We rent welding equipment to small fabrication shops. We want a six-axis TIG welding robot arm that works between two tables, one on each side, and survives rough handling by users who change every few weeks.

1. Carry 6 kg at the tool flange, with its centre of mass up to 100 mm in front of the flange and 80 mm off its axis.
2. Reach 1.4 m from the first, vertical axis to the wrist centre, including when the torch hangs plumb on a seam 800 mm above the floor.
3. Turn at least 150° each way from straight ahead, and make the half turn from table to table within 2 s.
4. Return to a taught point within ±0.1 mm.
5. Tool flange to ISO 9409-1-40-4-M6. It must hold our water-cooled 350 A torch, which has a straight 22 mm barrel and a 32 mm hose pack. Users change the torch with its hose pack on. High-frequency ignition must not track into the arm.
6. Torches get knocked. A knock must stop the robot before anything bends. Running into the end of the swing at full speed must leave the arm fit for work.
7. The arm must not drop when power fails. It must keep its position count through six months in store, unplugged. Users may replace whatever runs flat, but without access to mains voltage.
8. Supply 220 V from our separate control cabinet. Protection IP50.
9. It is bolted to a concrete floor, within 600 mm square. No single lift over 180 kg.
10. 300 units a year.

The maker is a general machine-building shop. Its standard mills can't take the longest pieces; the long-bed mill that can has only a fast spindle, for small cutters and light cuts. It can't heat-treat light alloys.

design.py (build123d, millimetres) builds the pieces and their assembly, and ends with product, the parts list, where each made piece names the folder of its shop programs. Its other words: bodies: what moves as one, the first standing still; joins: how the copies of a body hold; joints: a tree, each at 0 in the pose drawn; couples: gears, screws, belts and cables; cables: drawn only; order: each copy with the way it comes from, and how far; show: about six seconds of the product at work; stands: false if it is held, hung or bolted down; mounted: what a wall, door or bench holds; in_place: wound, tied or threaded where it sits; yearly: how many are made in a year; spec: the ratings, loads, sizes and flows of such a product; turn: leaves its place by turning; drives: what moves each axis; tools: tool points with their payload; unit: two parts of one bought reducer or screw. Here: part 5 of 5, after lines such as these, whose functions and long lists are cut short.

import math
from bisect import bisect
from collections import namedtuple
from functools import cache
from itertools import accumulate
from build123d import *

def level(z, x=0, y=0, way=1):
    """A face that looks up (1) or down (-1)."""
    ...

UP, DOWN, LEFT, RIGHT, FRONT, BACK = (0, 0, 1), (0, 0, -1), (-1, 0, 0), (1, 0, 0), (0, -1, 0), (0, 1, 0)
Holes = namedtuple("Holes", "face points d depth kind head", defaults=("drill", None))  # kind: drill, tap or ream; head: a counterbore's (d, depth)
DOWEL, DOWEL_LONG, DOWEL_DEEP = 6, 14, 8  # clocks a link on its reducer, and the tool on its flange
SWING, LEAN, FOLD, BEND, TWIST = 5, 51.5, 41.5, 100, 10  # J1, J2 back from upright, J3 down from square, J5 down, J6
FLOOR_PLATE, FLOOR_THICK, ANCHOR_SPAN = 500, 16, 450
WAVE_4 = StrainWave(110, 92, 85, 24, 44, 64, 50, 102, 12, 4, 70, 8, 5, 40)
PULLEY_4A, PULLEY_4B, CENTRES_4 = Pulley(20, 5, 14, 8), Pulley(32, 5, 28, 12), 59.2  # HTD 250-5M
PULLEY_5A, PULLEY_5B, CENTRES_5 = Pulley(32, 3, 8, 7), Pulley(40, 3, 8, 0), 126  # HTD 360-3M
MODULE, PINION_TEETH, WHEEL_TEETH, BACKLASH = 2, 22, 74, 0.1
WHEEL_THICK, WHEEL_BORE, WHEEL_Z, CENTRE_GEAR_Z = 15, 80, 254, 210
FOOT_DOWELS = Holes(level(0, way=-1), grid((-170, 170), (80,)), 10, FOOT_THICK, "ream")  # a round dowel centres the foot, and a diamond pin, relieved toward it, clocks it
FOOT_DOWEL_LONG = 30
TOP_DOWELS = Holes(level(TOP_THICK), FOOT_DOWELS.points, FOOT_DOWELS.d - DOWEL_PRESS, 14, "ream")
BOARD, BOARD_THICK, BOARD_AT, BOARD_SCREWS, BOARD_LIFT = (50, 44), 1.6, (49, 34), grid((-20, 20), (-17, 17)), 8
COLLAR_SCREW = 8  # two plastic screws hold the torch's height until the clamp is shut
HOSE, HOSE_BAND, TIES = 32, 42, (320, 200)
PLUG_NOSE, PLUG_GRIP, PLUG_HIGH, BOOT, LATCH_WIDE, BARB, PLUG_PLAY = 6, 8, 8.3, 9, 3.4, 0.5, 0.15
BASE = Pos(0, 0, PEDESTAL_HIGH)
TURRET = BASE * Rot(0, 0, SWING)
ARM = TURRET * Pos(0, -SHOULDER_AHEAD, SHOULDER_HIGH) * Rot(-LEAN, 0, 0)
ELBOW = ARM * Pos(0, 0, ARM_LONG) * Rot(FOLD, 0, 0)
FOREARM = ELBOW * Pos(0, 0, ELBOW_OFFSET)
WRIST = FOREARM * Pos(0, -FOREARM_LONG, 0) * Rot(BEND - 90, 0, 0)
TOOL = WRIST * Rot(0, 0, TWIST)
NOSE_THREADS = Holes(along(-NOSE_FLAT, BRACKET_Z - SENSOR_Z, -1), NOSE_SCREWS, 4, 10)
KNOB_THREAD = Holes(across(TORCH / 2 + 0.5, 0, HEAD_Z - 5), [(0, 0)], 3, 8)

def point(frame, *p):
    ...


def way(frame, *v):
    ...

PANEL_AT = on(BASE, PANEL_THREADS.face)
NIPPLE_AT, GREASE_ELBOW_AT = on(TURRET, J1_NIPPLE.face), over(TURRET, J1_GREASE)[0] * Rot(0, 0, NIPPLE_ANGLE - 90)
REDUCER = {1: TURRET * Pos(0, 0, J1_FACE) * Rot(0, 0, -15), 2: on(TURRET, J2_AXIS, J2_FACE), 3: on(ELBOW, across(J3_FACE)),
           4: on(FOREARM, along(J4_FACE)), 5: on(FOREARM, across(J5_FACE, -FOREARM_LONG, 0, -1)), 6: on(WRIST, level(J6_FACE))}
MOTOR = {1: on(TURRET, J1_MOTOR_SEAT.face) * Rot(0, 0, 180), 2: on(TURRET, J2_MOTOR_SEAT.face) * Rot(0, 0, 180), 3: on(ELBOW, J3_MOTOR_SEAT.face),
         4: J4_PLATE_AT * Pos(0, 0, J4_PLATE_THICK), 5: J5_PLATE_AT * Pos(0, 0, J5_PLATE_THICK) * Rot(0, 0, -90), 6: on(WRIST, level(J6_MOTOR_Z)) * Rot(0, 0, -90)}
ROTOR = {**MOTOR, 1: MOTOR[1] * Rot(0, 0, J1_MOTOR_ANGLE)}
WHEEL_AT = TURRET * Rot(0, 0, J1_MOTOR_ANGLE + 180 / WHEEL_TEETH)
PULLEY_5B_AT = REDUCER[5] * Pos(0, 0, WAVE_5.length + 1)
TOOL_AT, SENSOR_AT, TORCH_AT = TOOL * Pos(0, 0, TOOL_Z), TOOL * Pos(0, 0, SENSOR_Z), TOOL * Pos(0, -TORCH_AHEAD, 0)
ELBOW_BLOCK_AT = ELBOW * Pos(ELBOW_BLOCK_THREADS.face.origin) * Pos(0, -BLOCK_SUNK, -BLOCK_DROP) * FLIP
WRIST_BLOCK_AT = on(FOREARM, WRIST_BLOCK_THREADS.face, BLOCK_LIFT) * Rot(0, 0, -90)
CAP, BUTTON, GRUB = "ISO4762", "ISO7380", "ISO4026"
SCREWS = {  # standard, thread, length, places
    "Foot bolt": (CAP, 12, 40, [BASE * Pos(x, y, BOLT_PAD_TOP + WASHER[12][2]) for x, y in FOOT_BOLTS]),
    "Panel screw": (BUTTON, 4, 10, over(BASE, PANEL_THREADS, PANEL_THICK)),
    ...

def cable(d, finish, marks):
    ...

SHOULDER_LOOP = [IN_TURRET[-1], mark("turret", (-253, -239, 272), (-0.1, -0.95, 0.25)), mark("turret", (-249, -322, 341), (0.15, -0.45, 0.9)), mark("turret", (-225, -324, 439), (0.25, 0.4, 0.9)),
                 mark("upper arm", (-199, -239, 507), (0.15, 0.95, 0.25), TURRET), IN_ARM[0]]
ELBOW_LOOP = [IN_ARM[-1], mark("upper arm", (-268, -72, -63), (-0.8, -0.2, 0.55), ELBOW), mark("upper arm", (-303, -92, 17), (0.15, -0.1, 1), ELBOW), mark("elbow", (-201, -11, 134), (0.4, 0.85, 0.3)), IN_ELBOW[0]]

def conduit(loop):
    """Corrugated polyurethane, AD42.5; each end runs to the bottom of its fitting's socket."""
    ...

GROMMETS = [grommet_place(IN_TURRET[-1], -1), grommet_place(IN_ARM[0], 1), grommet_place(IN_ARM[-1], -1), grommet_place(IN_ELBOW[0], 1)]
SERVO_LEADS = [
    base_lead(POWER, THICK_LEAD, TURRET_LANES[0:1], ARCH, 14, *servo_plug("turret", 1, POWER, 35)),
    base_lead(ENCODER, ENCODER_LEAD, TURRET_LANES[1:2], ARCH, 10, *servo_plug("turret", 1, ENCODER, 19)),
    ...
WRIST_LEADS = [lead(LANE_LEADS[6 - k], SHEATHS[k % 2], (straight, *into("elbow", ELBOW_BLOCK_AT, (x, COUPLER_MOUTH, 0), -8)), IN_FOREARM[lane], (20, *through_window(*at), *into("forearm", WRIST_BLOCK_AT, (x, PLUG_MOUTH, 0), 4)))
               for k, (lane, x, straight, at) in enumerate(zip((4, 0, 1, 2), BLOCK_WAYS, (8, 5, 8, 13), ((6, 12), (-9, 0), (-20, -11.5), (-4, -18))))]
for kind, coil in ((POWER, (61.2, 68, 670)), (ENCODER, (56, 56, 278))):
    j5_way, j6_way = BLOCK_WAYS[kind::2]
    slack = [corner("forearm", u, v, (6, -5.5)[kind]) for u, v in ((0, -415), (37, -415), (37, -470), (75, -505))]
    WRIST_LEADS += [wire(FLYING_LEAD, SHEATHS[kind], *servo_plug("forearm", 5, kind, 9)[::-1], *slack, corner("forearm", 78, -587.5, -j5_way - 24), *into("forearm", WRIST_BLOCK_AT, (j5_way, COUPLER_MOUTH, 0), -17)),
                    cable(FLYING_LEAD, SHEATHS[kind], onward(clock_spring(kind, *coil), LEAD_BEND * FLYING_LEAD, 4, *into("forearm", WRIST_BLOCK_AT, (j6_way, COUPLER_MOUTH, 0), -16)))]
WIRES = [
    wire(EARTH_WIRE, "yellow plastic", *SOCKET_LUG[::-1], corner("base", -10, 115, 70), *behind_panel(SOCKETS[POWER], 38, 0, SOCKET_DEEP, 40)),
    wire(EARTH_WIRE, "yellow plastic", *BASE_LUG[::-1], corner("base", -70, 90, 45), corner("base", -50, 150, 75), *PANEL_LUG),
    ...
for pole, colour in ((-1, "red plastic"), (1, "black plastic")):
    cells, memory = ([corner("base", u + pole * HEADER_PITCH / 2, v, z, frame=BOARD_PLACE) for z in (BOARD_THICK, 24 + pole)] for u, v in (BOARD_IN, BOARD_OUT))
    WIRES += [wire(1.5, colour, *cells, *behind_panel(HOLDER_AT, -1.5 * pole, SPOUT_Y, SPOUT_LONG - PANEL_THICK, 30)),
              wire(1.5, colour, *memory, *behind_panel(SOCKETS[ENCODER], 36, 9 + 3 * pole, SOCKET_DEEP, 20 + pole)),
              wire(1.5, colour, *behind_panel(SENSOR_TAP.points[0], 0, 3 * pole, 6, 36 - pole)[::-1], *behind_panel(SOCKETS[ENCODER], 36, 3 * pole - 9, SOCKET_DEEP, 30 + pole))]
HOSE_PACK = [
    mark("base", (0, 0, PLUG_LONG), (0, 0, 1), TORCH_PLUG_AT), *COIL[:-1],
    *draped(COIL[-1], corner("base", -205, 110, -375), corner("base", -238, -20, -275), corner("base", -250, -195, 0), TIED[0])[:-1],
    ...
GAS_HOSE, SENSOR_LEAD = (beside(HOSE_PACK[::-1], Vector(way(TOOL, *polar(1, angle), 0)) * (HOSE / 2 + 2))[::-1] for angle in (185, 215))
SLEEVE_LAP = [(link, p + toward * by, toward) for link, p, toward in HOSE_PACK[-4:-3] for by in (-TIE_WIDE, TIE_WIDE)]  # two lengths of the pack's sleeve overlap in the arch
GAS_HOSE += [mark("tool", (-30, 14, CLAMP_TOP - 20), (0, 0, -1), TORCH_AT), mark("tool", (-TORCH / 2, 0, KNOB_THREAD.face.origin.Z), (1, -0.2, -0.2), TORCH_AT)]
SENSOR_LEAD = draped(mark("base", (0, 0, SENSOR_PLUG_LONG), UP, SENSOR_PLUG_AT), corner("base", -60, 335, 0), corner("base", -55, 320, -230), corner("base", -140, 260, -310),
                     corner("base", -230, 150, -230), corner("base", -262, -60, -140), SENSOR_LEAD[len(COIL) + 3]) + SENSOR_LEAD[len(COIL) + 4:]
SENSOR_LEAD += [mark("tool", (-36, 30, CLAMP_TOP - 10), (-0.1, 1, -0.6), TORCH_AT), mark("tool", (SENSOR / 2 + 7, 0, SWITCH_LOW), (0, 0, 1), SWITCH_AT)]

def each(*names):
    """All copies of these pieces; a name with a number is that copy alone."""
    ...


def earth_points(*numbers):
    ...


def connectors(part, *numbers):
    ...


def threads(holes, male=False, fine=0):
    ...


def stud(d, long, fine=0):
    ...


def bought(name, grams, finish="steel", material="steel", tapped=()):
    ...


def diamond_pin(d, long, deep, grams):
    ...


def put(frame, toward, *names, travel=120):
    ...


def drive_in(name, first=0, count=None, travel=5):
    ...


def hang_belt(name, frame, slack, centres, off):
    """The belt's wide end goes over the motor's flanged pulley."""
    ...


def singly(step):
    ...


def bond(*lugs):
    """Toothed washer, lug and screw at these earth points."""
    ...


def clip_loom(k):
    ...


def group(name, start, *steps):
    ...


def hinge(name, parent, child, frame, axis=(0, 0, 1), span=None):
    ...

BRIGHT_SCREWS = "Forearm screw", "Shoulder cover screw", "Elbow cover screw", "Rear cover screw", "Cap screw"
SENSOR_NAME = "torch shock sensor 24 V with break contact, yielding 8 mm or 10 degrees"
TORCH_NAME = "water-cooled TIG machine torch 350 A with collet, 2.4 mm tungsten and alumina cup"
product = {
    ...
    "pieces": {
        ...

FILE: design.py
        "Earth washer": bought("serrated lock washer DIN 6798 A 4.3", 0.2, "zinc steel"), "Bonding washer": {"bought": "ISO7089 M8"},
        "Power socket": bought("heavy-duty connector size 16B, modular, 400 V, 6 poles 40 A, 8 poles 16 A, 24 poles 10 A and earth, keyed, bulkhead housing with one lever", 210, "grey paint", "aluminium"),
        "Signal socket": bought("heavy-duty connector size 16B, 40 poles, 50 V 5 A, shielded, keyed, bulkhead housing with one lever", 210, "grey paint", "aluminium"),
        "Sensor socket": bought("panel socket M12, A-coded, 4 poles, 60 V 4 A, thread M16x1.5", 22, "nickel", "brass", stud(16, 10) + threads(Holes(level(13), [(0, 0)], 12, 8), fine=1)),
        "Sensor plug": bought("cable plug M12, A-coded, 4 poles, 60 V 4 A", 12, "black plastic", "PA6", stud(12, 7, 1)),
        "Standoff": bought("hexagon spacer M3x8, male and female", 2, "brass", "brass", stud(3, 4) + threads(Holes(level(BOARD_LIFT), [(0, 0)], 3, BOARD_LIFT - 2))),
        "Cell holder": bought("battery holder 3 x AA in series, 4.5 V, with spring contacts and leads", 16, "black plastic", "PP"),
        "Battery lid": bought("screw-on cover for a holder of 3 x AA, with gasket", 12, "black plastic", "PP"),
        "Cell": {"bought": "CELL AA"},
        "Shock sensor": bought(SENSOR_NAME, 480, "aluminium", "aluminium"), "Sensor nose": bought(SENSOR_NAME, 70, "black paint", "aluminium", threads(NOSE_THREADS)), "Sensor terminal box": bought(SENSOR_NAME, 15, "black plastic", "PA6"),
        "Torch body": bought(TORCH_NAME, 180, "chrome", "brass"), "Torch head": bought(TORCH_NAME, 45, "black plastic", "brass", threads(KNOB_THREAD)), "Collet body": bought(TORCH_NAME, 22, "copper", "copper"),
        "Collet knob": bought("knurled locking screw M3 for the TIG torch's collet, insulated", 1.5, "black plastic", "brass", stud(KNOB_THREAD.d, KNOB_THREAD.depth - 1)),
        "Gas cup": bought(TORCH_NAME, 18, "#c2607a plastic", "alumina"), "Electrode": bought(TORCH_NAME, 4, "steel", "tungsten"),
        "Anchor": bought("floor anchor stud M12, the part above the floor", 46, "zinc steel", "steel", threads(Holes(level(FLOOR_THICK + 36), [(0, 0)], 12, 40), True)),
        "Anchor washer": {"bought": "ISO7089 M12"}, "Anchor nut": {"bought": "ISO4032 M12"}, "Foot washer": {"bought": "ISO7089 M12"},
        "J4 plate washer": {"bought": "ISO7089 M5"}, "J5 plate washer": {"bought": "ISO7089 M3"},
        "Foot dowel": {"bought": f"ISO2338 {FOOT_DOWELS.d}x{FOOT_DOWEL_LONG}"}, "Foot diamond pin": diamond_pin(FOOT_DOWELS.d, FOOT_DOWEL_LONG, TOP_DOWELS.depth, 14),
        **dict.fromkeys(("Link dowel", "Tool dowel"), diamond_pin(DOWEL, DOWEL_LONG, DOWEL_DEEP, 2.6)),
        **{name: {"bought": f"{standard} M{d}x{long}", "finish": "blackened steel" if standard == CAP and name not in BRIGHT_SCREWS else "zinc steel"} for name, (standard, d, long, _) in SCREWS.items() if name != "Collar screw"},
        "Collar screw": bought("polyamide socket cap screw M4x8", 0.3, "black plastic", "PA6", stud(4, COLLAR_SCREW)),
    },
    "bodies": {
        "base": each("Floor plate", "Base"),
        "turret": each("Turret", "J1 reducer case", "J1 case O-ring", "J1 motor O-ring", "J1 case screw", "J1 lip seal", "J1 servo stator", "J1 motor screw", "Grease plug-2", "Grease nipple", "Grease elbow", "Gear bearing outer ring-2",
                       "Loom post-2", "Loom clip-2", "Clip screw-2", "Motor hood", "Hood screw", "Deck screw", "Swivel fitting", "Grommet-1", "Conduit tie-1",
                       "J2 reducer case", "J2 case O-ring", "J2 motor O-ring", "Vent plug-1", "J2 case screw", "J2 servo stator", "J2 motor screw", "Shoulder cover", "Shoulder cover screw"),
        "upper arm": each("Upper arm", "J2 reducer carrier", "J2 output screw", "J3 reducer carrier", "J3 output screw", "Grease plug-3", "Grease plug-4", "Hand hole lid", "Lid screw", "Flanged fitting", "Fitting screw", "Straight fitting-1",
                          "J2 hub O-ring", "J3 hub O-ring", "Grommet-2", "Grommet-3", "Conduit tie-2", "Hose tie-1", "Band clamp", "Link dowel-2", "Link dowel-3", *earth_points(5, 6)),
        "elbow": each("Elbow housing", "J3 reducer case", "J3 case O-ring", "J3 motor O-ring", "Vent plug-2", "Fixture plug", "J3 case screw", "J3 servo stator", "J3 motor screw", "Elbow cover", "Elbow cover screw", "Rear cover", "Rear cover screw", "Straight fitting-2", "Grommet-4",
                      "J4 reducer housing", "J4 case screw", "J4 servo stator", "J4 motor screw", "J4 motor plate", "J4 plate screw", "J4 plate washer", "J4 belt", "Mast foot", "Mast riser", "Mast boom", "Mast post", "Mast screw", "Cable tie", "Hose tie-2", "Hose clip",
                      "Elbow plug block", *connectors("coupler", 1, 2), *connectors("plug", 1, 2), "Block screw-1", "Block screw-2", *earth_points(7, 8)),
        "forearm": each("Forearm", "J4 reducer output", "J4 adapter", "J4 output screw", "J4 guide tube", "J4 tube screw", "Forearm screw", "Fork cover", "Fork cover screw", "J5 reducer housing", "J5 case screw",
                        "J5 servo stator", "J5 motor screw", "J5 motor plate", "J5 plate screw", "J5 plate washer", "J5 belt", "Wrist bearing outer ring", "Bearing retainer", "Retainer screw",
                        "Link dowel-4", "Wrist plug block", *connectors("coupler", 3, 4), *connectors("plug", 3, 4), "Block screw-3", "Block screw-4", *earth_points(9)),
        "wrist": each("Wrist body", "J5 reducer output", "J5 output screw", "Wrist stub", "Stub grommet", "Stub screw", "Wrist bearing inner ring", "Wrist cap", "Cap screw", "J6 motor mount", "J6 servo stator", "J6 motor screw", "J6 reducer housing", "J6 case screw", "J6 index", "Index screw"),
        "tool": each("Tool flange", "Flange hub", "Flange screw", "J6 reducer output", "J6 output screw", "Tool dowel", "Sensor disc", "Disc screw", "Shock sensor", "Sensor nose", "Sensor terminal box", "Sensor screw", "Torch bracket", "Bracket screw",
                     "Torch clamp", "Tongue screw", "Pinch screw", "Torch sleeve", "Collar screw", "Torch body", "Torch head", "Collet knob", "Collet body", "Gas cup", "Electrode", "Hose tie-3"),
        "J1 input": each("J1 centre gear", "J1 wheel", "J1 wheel screw", "Gear bearing inner ring"),
        "J1 rotor": each("J1 servo rotor", "J1 key", "J1 pinion", "Pinion washer", "J1 shaft screw"),
        "J2 rotor": each("J2 servo rotor", "J2 key", "J2 input gear", "J2 shaft screw"),
        "J3 rotor": each("J3 servo rotor", "J3 key", "J3 input gear", "J3 shaft screw"),
        "J4 input": each("J4 wave generator", "J4 large pulley", "J4 pulley screw"),
        "J4 rotor": each("J4 servo rotor", "J4 key", "J4 small pulley", "Set screw-1"),
        "J5 input": each("J5 wave generator", "J5 input key", "J5 large pulley", "Set screw-3"),
        "J5 rotor": each("J5 servo rotor", "J5 key", "J5 small pulley", "Set screw-2"),
        "J6 rotor": each("J6 servo rotor", "J6 key", "J6 wave generator", "J6 shaft screw"),
    },
    "joins": [
        ["Column-1", "Floor plate-1", "weld"], ["Top plate-1", "Column-1", "weld"],  # MAG fillets all round
        ["Mast riser-1", "Mast foot-1", "weld"], ["Mast boom-1", "Mast riser-1", "weld"], ["Mast post-1", "Mast boom-1", "weld"],  # TIG
        *[[dowel, "Top plate-1", "press"] for dowel in each("Foot dowel", "Foot diamond pin")], ["Tool dowel-1", "Sensor disc-1", "press"],
        *[[dowel, link, "press"] for dowel, link in zip(each("Link dowel"), each("Base", "Upper arm", "Upper arm", "J4 adapter"))],
        *[[inner, "J1 centre gear-1", "press"] for inner in each("Gear bearing inner ring")], *[[bush, "J1 guide tube-1", "press"] for bush in each("Tube bush")],
        *[[buffer, "Stop slider-1", "glue"] for buffer in each("J1 buffer")], ["Stub grommet-1", "Wrist stub-1", "press"], ["Band clamp-1", "Flanged fitting-1", "clamp"],
        ["Wrist bearing inner ring-1", "Wrist stub-1", "press"], ["J1 lip seal-1", "Turret-1", "press"],
        *[[grommet, fitting, "press"] for grommet, fitting in zip(each("Grommet"), each("Swivel fitting", "Flanged fitting", "Straight fitting-1", "Straight fitting-2"))],
        *[[cell, "Cell holder-1", "snap"] for cell in each("Cell")],
        *[[coupler, block, "snap"] for block, numbers in (("Elbow plug block-1", (1, 2)), ("Wrist plug block-1", (3, 4))) for coupler in connectors("coupler", *numbers)],
        *[[plug, plug.replace("plug", "coupler"), "snap"] for plug in each("Motor plug", "Encoder plug")],
        ["Hose clip-1", "Mast post-1", "press"],
        *[[tie, "Mast boom-1", "tie"] for tie in each("Cable tie")],
        ["Torch clamp-1", "Torch sleeve-1", "clamp"], ["Torch sleeve-1", "Torch body-1", "clamp"],
    ],
    "joints": [  # the bare arm's ranges; the cell's program keeps J4 and J6 within the hose pack's slack, and the torch off the pedestal
        hinge("J1", "base", "turret", REDUCER[1], UP, (-167 - SWING, 167 - SWING)),
        # J2 and J3 have no buffers: the controller limits them by their absolute encoders, and past a limit it cuts the drives and drops the brakes
        hinge("J2", "turret", "upper arm", REDUCER[2], UP, (LEAN - 90, LEAN + 155)),
        hinge("J3", "upper arm", "elbow", REDUCER[3], UP, (-85 - FOLD, 75 - FOLD)),
        hinge("J4", "elbow", "forearm", REDUCER[4], UP, (-190, 190)),
        hinge("J5", "forearm", "wrist", WRIST, RIGHT, (-105 - BEND, 130 - BEND)),
        hinge("J6", "wrist", "tool", REDUCER[6], UP, (-350 - TWIST, 350 - TWIST)),
        hinge("J1 input", "turret", "J1 input", WHEEL_AT * Pos(0, 0, WHEEL_Z)), hinge("J4 input", "elbow", "J4 input", REDUCER[4] * Pos(0, 0, WAVE_4.back)), hinge("J5 input", "forearm", "J5 input", PULLEY_5B_AT, DOWN),
        *[hinge(f"J{axis} rotor", link, f"J{axis} rotor", MOTOR[axis]) for axis, link in enumerate(("turret", "turret", "elbow", "elbow", "forearm", "wrist"), 1)],
    ],
    "couples": [
        {"follows": "J1 input", "drive": "J1", "ratio": -32.54, "between": ["J1 centre gear-1", "J1 reducer carrier-1"], "unit": True},
        {"follows": "J1 rotor", "drive": "J1 input", "ratio": -WHEEL_TEETH / PINION_TEETH, "between": ["J1 pinion-1", "J1 wheel-1"]},
        {"follows": "J2 rotor", "drive": "J2", "ratio": 126, "between": ["J2 input gear-1", "J2 reducer carrier-1"], "unit": True},
        {"follows": "J3 rotor", "drive": "J3", "ratio": -126, "between": ["J3 input gear-1", "J3 reducer carrier-1"], "unit": True},
        {"follows": "J4 input", "drive": "J4", "ratio": -50, "between": ["J4 wave generator-1", "J4 reducer output-1"], "unit": True},
        {"follows": "J4 rotor", "drive": "J4 input", "between": ["J4 small pulley-1", "J4 large pulley-1"], "belt": "J4 belt-1"},
        {"follows": "J5 input", "drive": "J5", "ratio": -80, "between": ["J5 wave generator-1", "J5 reducer output-1"], "unit": True},
        {"follows": "J5 rotor", "drive": "J5 input", "between": ["J5 small pulley-1", "J5 large pulley-1"], "belt": "J5 belt-1"},
        {"follows": "J6 rotor", "drive": "J6", "ratio": -50, "between": ["J6 wave generator-1", "J6 reducer output-1"], "unit": True},
    ],
    "drives": [{"joint": f"J{axis}", "by": [f"J{axis} servo stator-1", f"J{axis} servo rotor-1"], "rated": rated, "peak": peak, "speed": speed, "brake": True}
               for axis, rated, peak, speed in ((1, 400, 1000, 169), (2, 412, 1000, 169), (3, 235, 600, 169), (4, 38, 95, 301), (5, 22, 43, 220), (6, 7, 23, 430))],
    "tools": [{"on": "Tool flange-1", "at": point(TOOL_AT), "payload_kg": 6}],

    # Rails, all from the control cabinet but the last two:
    #   motor phases, 220 V from servo drives 1 to 6, by the power socket: J1 and J2 9 A, 27 A at peak (40 A poles, 2.5 mm2); J3 4.5 and 13.5 A (16 A poles, 1 mm2);
    #     J4 1.6 and 4.8 A, J5 and J6 1.1 and 3.3 A (10 A poles, 0.5 mm2); J5 and J6 also by the two plug blocks
    #   brakes, 24 V 3 A from the cabinet's supply, one relay an axis, on two further cores of each power lead
    #   encoders, 5 V 0.15 A each from their drives, by the signal socket and the six shielded encoder leads
    #   encoder memory, 4.5 V 0.4 mA from three AA cells, by the battery board's fuse and the signal socket into each encoder lead; the cells are changed from outside, with the cabinet on and the panel shut
    #   welding current, 350 A at 25 V from the power source, with cooling water, in the hose pack; argon in the red hose beside it
    # Each servo has its power lead (phases, earth and brake) and its encoder lead to its own fused drive.
    # Earth wires of 4 mm2 run from the power socket to the base, and from there to the panel and to upper arm, elbow and forearm, each lug on a bare face under a screw of its own.
    # Turret and wrist are earthed through their servos' flanges, the pedestal through its bare top face.
    # The shock sensor's break contact (24 V) runs by the sensor lead, the sensor socket and the signal socket to the cabinet's safety relays, as do the two stop circuits from the buttons on pendant, cabinet and stations: these cut the drives and drop the brakes.
    # The forearm's loom runs through the J4 belt: a new belt goes over its plugs at the elbow's block, while each encoder's own capacitor keeps its count.
    "cables": [*SERVO_LEADS, *WRIST_LEADS, *WIRES, conduit(SHOULDER_LOOP), conduit(ELBOW_LOOP),
               cable(HOSE, "black rubber", HOSE_PACK), cable(HOSE + 2, "black rubber", SLEEVE_LAP), cable(5, "#b0222c plastic", GAS_HOSE), cable(3.5, "#b0222c plastic", SENSOR_LEAD)],
    "order": [
        {"put": each("Anchor")},  # set 100 deep in the concrete; only what stands above the floor is drawn
        group("pedestal", ["Floor plate"], put(BASE, UP, "Column"), put(BASE, UP, "Top plate"), put(BASE, UP, "Foot dowel", "Foot diamond pin")),
        put(BASE, UP, "@pedestal"), put(BASE, UP, "Anchor washer"), put(BASE, UP, "Anchor nut"),
        group("centre gear", ["J1 centre gear"], put(BASE, UP, "J1 wheel"), drive_in("J1 wheel screw"),
              *(put(BASE, end, f"Gear bearing outer ring-{k}", f"Gear bearing inner ring-{k}") for k, end in ((1, DOWN), (2, UP)))),
        group("J1 reducer", ["J1 reducer case", "J1 reducer carrier"], put(BASE, UP, "J1 case O-ring"), put(BASE, UP, "@centre gear")),
        group("J1 tube", ["J1 guide tube"], put(BASE, UP, "J1 tube O-ring"), put(BASE, DOWN, "Tube bush-1")),
        group("stop", ["Stop slider"], put(BASE, LEFT, "J1 buffer-1"), put(BASE, RIGHT, "J1 buffer-2")),
        group("base", ["Base"], put(BASE, UP, "Link dowel-1", "J1 drain O-ring"), drive_in("Grease plug", 0, 1), put(BASE, UP, "@stop"), put(BASE, UP, "Stop keeper"), drive_in("Keeper screw")),
        group("J1", ["Turret"], put(BASE, UP, "J1 lip seal"), {"put": each("Grease elbow"), "path": [[0, 0, 12], [20 * c for c in way(TURRET, *FRONT)], [35 * c for c in way(TURRET, *RIGHT)], [0, 0, 150]]},
              put(NIPPLE_AT, UP, "Grease nipple"), put(BASE, DOWN, "@J1 reducer"), drive_in("J1 case screw"),
              put(BASE, DOWN, "@base"), drive_in("J1 output screw"), put(BASE, DOWN, "@J1 tube", travel=320), drive_in("J1 tube screw"), put(BASE, UP, "Tube bush-2"),
              *clip_loom(0), *bond(1, 2, 3)),  # the loom is laid through the tube while the base is open below, and from here on link by link
        put(BASE, UP, "@J1"), *singly(put(BASE, UP, "Foot washer", travel=30)), *singly(drive_in("Foot bolt")), put(BASE, BACK, "Bonding washer"), drive_in("Bonding screw"),
        group("J1 motor", ["J1 servo stator", "J1 servo rotor"], put(ROTOR[1], RIGHT, "J1 key"), put(ROTOR[1], DOWN, "J1 pinion"), put(ROTOR[1], DOWN, "Pinion washer"), drive_in("J1 shaft screw")),
        drive_in("Grease plug", 1, 1), put(BASE, UP, "J1 motor O-ring"), put(BASE, UP, "@J1 motor", travel=320), drive_in("J1 motor screw"), *clip_loom(1),  # the loom is held aside for the motor, and clipped once that is plugged in
        group("J2 reducer", ["J2 reducer case", "J2 reducer carrier"], put(TURRET, RIGHT, "J2 case O-ring")),
        put(TURRET, LEFT, "@J2 reducer", travel=200), drive_in("J2 case screw"),
        group("J2 motor", ["J2 servo stator", "J2 servo rotor"], put(ROTOR[2], RIGHT, "J2 key"), put(ROTOR[2], DOWN, "J2 input gear"), drive_in("J2 shaft screw")),
        put(TURRET, RIGHT, "J2 motor O-ring"), put(TURRET, RIGHT, "@J2 motor", travel=220), drive_in("J2 motor screw"),  # it slides in over its leads, which lie in the barrel's bottom and are then plugged in outside the mouth
        put(TURRET, LEFT, "Swivel fitting", travel=40), put(GROMMETS[0], UP, "Grommet-1", travel=35),
        group("upper arm", ["Upper arm"], put(ARM, RIGHT, "J2 hub O-ring", "J3 hub O-ring", "Link dowel-2", "Link dowel-3"), *bond(4, 5)),
        put(ARM, LEFT, "@upper arm"), drive_in("J2 output screw"), drive_in("Grease plug", 2, 1), drive_in("Vent plug", 0, 1),
        group("inlet", ["Flanged fitting"], put(GROMMETS[1], DOWN, "Grommet-2", "Band clamp", travel=35)),
        put(ARM, LEFT, "@inlet", travel=40), drive_in("Fitting screw"), put(ARM, LEFT, "Straight fitting-1", travel=40), put(GROMMETS[2], UP, "Grommet-3", travel=35),
        group("J3 reducer", ["J3 reducer case", "J3 reducer carrier"], put(ELBOW, RIGHT, "J3 case O-ring")),
        group("J3 motor", ["J3 servo stator", "J3 servo rotor"], put(ROTOR[3], RIGHT, "J3 key"), put(ROTOR[3], DOWN, "J3 input gear"), drive_in("J3 shaft screw")),
        group("elbow", ["Elbow housing"], drive_in("Fixture plug", travel=120), put(ELBOW, LEFT, "@J3 reducer"), drive_in("J3 case screw"), put(ELBOW, RIGHT, "J3 motor O-ring"), put(ELBOW, RIGHT, "@J3 motor", travel=190), drive_in("J3 motor screw")),
        put(ELBOW, RIGHT, "@elbow"), drive_in("J3 output screw"), drive_in("Grease plug", 3, 1), drive_in("Vent plug", 1),  # J3 is plugged in through the rear hatch, before the J4 motor goes in
        put(ELBOW, LEFT, "Straight fitting-2", travel=40), put(GROMMETS[3], DOWN, "Grommet-4", travel=35),
        group("J4 reducer", ["J4 reducer housing", "J4 reducer output", "J4 wave generator"], put(ELBOW, BACK, "J4 large pulley"), drive_in("J4 pulley screw")),
        put(ELBOW, FRONT, "@J4 reducer"), drive_in("J4 case screw"),
        group("J4 motor", ["J4 servo stator", "J4 servo rotor"], put(ROTOR[4], RIGHT, "J4 key"), put(ELBOW, FRONT, "J4 motor plate"), drive_in("J4 motor screw"), put(ELBOW, FRONT, "J4 small pulley"), drive_in("Set screw", 0, 1),
              hang_belt("J4 belt", ELBOW, DOWN, CENTRES_4, FRONT)),
        put(ELBOW, BACK, "@J4 motor", travel=160), put(ELBOW, BACK, "J4 plate washer"), drive_in("J4 plate screw"),
        group("adapter", ["J4 adapter"], put(ELBOW, FRONT, "Link dowel-4")),  # pressed on the bench, with the adapter's skirt on the anvil
        put(ELBOW, FRONT, "@adapter"), drive_in("J4 output screw"), put(ELBOW, FRONT, "J4 guide tube"), drive_in("J4 tube screw"),
        put(ELBOW, FRONT, "Forearm"), *singly(drive_in("Forearm screw")),  # its loom is laid in it on the bench, and fed back through the tube, lead by lead, as it goes on
        group("J5 reducer", ["J5 reducer housing", "J5 reducer output", "J5 wave generator"], put(REDUCER[5], RIGHT, "J5 input key"), put(WRIST, LEFT, "J5 large pulley"), drive_in("Set screw", 2, 1, 20)),
        put(WRIST, LEFT, "@J5 reducer"), drive_in("J5 case screw"),
        {"put": each("Wrist body"), "path": [[2.2 * c for c in way(FOREARM, *RIGHT)], [150 * c for c in way(FOREARM, *FRONT)]]}, drive_in("J5 output screw", travel=105),
        # The J6 reducer's grease space is open at both ends: anaerobic flange sealant beds its housing and the servo on the motor mount, and the flange hub on its output
        group("J6 reducer", ["J6 reducer housing", "J6 reducer output"], put(WRIST, UP, "J6 motor mount")),
        put(WRIST, DOWN, "@J6 reducer"), *singly(drive_in("J6 case screw")), put(WRIST, BACK, "J6 index", travel=20), drive_in("Index screw"),
        group("J6 motor", ["J6 servo stator", "J6 servo rotor"], put(ROTOR[6], RIGHT, "J6 key"), put(WRIST, DOWN, "J6 wave generator"), drive_in("J6 shaft screw")),
        # It goes down with its glands toward the long side of the room, and is turned to the stub's bore as its leads are drawn out there
        {**put(WRIST, UP, "@J6 motor", travel=140), "turn": {"at": point(MOTOR[6]), "axis": way(WRIST, *UP), "angle": 90}}, drive_in("J6 motor screw", travel=105),
        group("stub", ["Wrist stub"], put(WRIST, RIGHT, "Wrist bearing outer ring", "Wrist bearing inner ring")),
        put(WRIST, RIGHT, "@stub"), drive_in("Stub screw"), put(WRIST, RIGHT, "Bearing retainer"), drive_in("Retainer screw"), put(WRIST, RIGHT, "Stub grommet"),
        group("J5 motor", ["J5 servo stator", "J5 servo rotor"], put(ROTOR[5], RIGHT, "J5 key"), put(WRIST, LEFT, "J5 motor plate"), drive_in("J5 motor screw"), put(WRIST, LEFT, "J5 small pulley"), drive_in("Set screw", 1, 1),
              hang_belt("J5 belt", FOREARM, BACK, CENTRES_5, LEFT)),
        put(WRIST, LEFT, "@J5 motor", travel=140), put(WRIST, LEFT, "J5 plate washer"), drive_in("J5 plate screw"),
        group("wrist block", ["Wrist plug block"], put(WRIST_BLOCK_AT, FRONT, *connectors("coupler", 3, 4), travel=25)),
        put(WRIST, RIGHT, "@wrist block"), drive_in("Block screw", 2), *bond(8), put(WRIST_BLOCK_AT, BACK, *connectors("plug", 3, 4), travel=PLUG_NOSE + 2),
        group("elbow block", ["Elbow plug block"], put(ELBOW_BLOCK_AT, FRONT, *connectors("coupler", 1, 2), travel=25)),
        put(ELBOW, BACK, "@elbow block"), drive_in("Block screw", 0, 2), *bond(6, 7), put(ELBOW, BACK, *connectors("plug", 1, 2), travel=25),
        group("panel", ["Connector panel"], put(PANEL_AT, UP, "Power socket", "Signal socket", "Sensor socket", "Cell holder"), drive_in("Socket screw"), drive_in("Holder screw"), *bond(0),
              put(PANEL_AT, DOWN, "Standoff"), put(PANEL_AT, DOWN, "Battery board"), drive_in("Board screw")),
        put(PANEL_AT, UP, "@panel"), drive_in("Panel screw"), put(PANEL_AT, UP, "Cell"), put(PANEL_AT, UP, "Battery lid", "Sensor plug"), drive_in("Battery lid screw"),
        put(TURRET, UP, "Motor hood", travel=220), drive_in("Hood screw"), drive_in("Deck screw"), put(TURRET, RIGHT, "Shoulder cover"), drive_in("Shoulder cover screw"),
        put(ARM, RIGHT, "Hand hole lid", travel=10), drive_in("Lid screw"),
        put(ELBOW, RIGHT, "Elbow cover"), drive_in("Elbow cover screw"), put(ELBOW, BACK, "Rear cover"), drive_in("Rear cover screw"),
        put(WRIST, LEFT, "Fork cover-1"), drive_in("Fork cover screw", 0, 7), put(WRIST, RIGHT, "Fork cover-2"), drive_in("Fork cover screw", 7), put(WRIST, UP, "Wrist cap"), drive_in("Cap screw"),
        group("mast", ["Mast foot"], put(ELBOW, UP, "Mast riser"), put(ELBOW, UP, "Mast boom"), put(ELBOW, UP, "Mast post")),
        put(ELBOW, UP, "@mast"), drive_in("Mast screw"),
        put(TOOL, DOWN, "Flange hub"), drive_in("J6 output screw"), put(TOOL, DOWN, "Tool flange"), drive_in("Flange screw"),
        group("disc", ["Sensor disc"], put(TOOL, UP, "Tool dowel")), put(TOOL, DOWN, "@disc"), drive_in("Disc screw"),
        put(TOOL, DOWN, "Shock sensor", "Sensor nose", "Sensor terminal box"), drive_in("Sensor screw"), put(TOOL, FRONT, "Torch bracket"), drive_in("Bracket screw"),
        put(TOOL, RIGHT, "Torch clamp"), drive_in("Tongue screw"), put(TOOL, UP, "Torch sleeve", travel=60),
        put(TOOL, UP, "Torch body", "Torch head", "Collet body", "Gas cup", "Electrode", travel=135), drive_in("Collar screw", 0, 1), drive_in("Collar screw", 1), drive_in("Pinch screw"),
        put(TOOL, RIGHT, "Collet knob", travel=15),  # the knob and the gas hose go into the head once it is through the sleeve
        put(ELBOW, UP, "Hose clip"), {"put": each("Cable tie", "Conduit tie", "Hose tie"), "in_place": "tied"}, put(BASE, UP, "Torch plug"),
    ],
    "show": [
        {"move": {"J1": 75, "J2": 75, "J3": -22, "J5": -53}, "seconds": 1.2},
        {"move": {"J1": 90, "J2": 88, "J3": -38, "J4": 20, "J5": -50, "J6": 60}, "seconds": 1.2, "steady": True},
        {"move": {"J1": -10, "J2": 30, "J3": -10, "J4": 0, "J5": -20, "J6": 0}, "seconds": 1},
        {"move": {"J1": -85, "J2": 75, "J3": -22, "J5": -53}, "seconds": 1},
        {"move": {"J1": -100, "J2": 88, "J3": -38, "J4": -20, "J5": -50, "J6": -60}, "seconds": 1.2, "steady": True},
        {"move": {"J1": 0, "J2": 0, "J3": 0, "J4": 0, "J5": 0, "J6": 0}, "seconds": 1.2},
    ],
    "stands": False,
    "mounted": each("Floor plate", "Anchor"),
    "spec": {"grams": 232000, "volts": 220, "ip": 50, "mates": [["Tool flange-1", "PCD 40"]]},  # estimated: arm 150 kg, pedestal 79 kg, torch and mast 3 kg
}
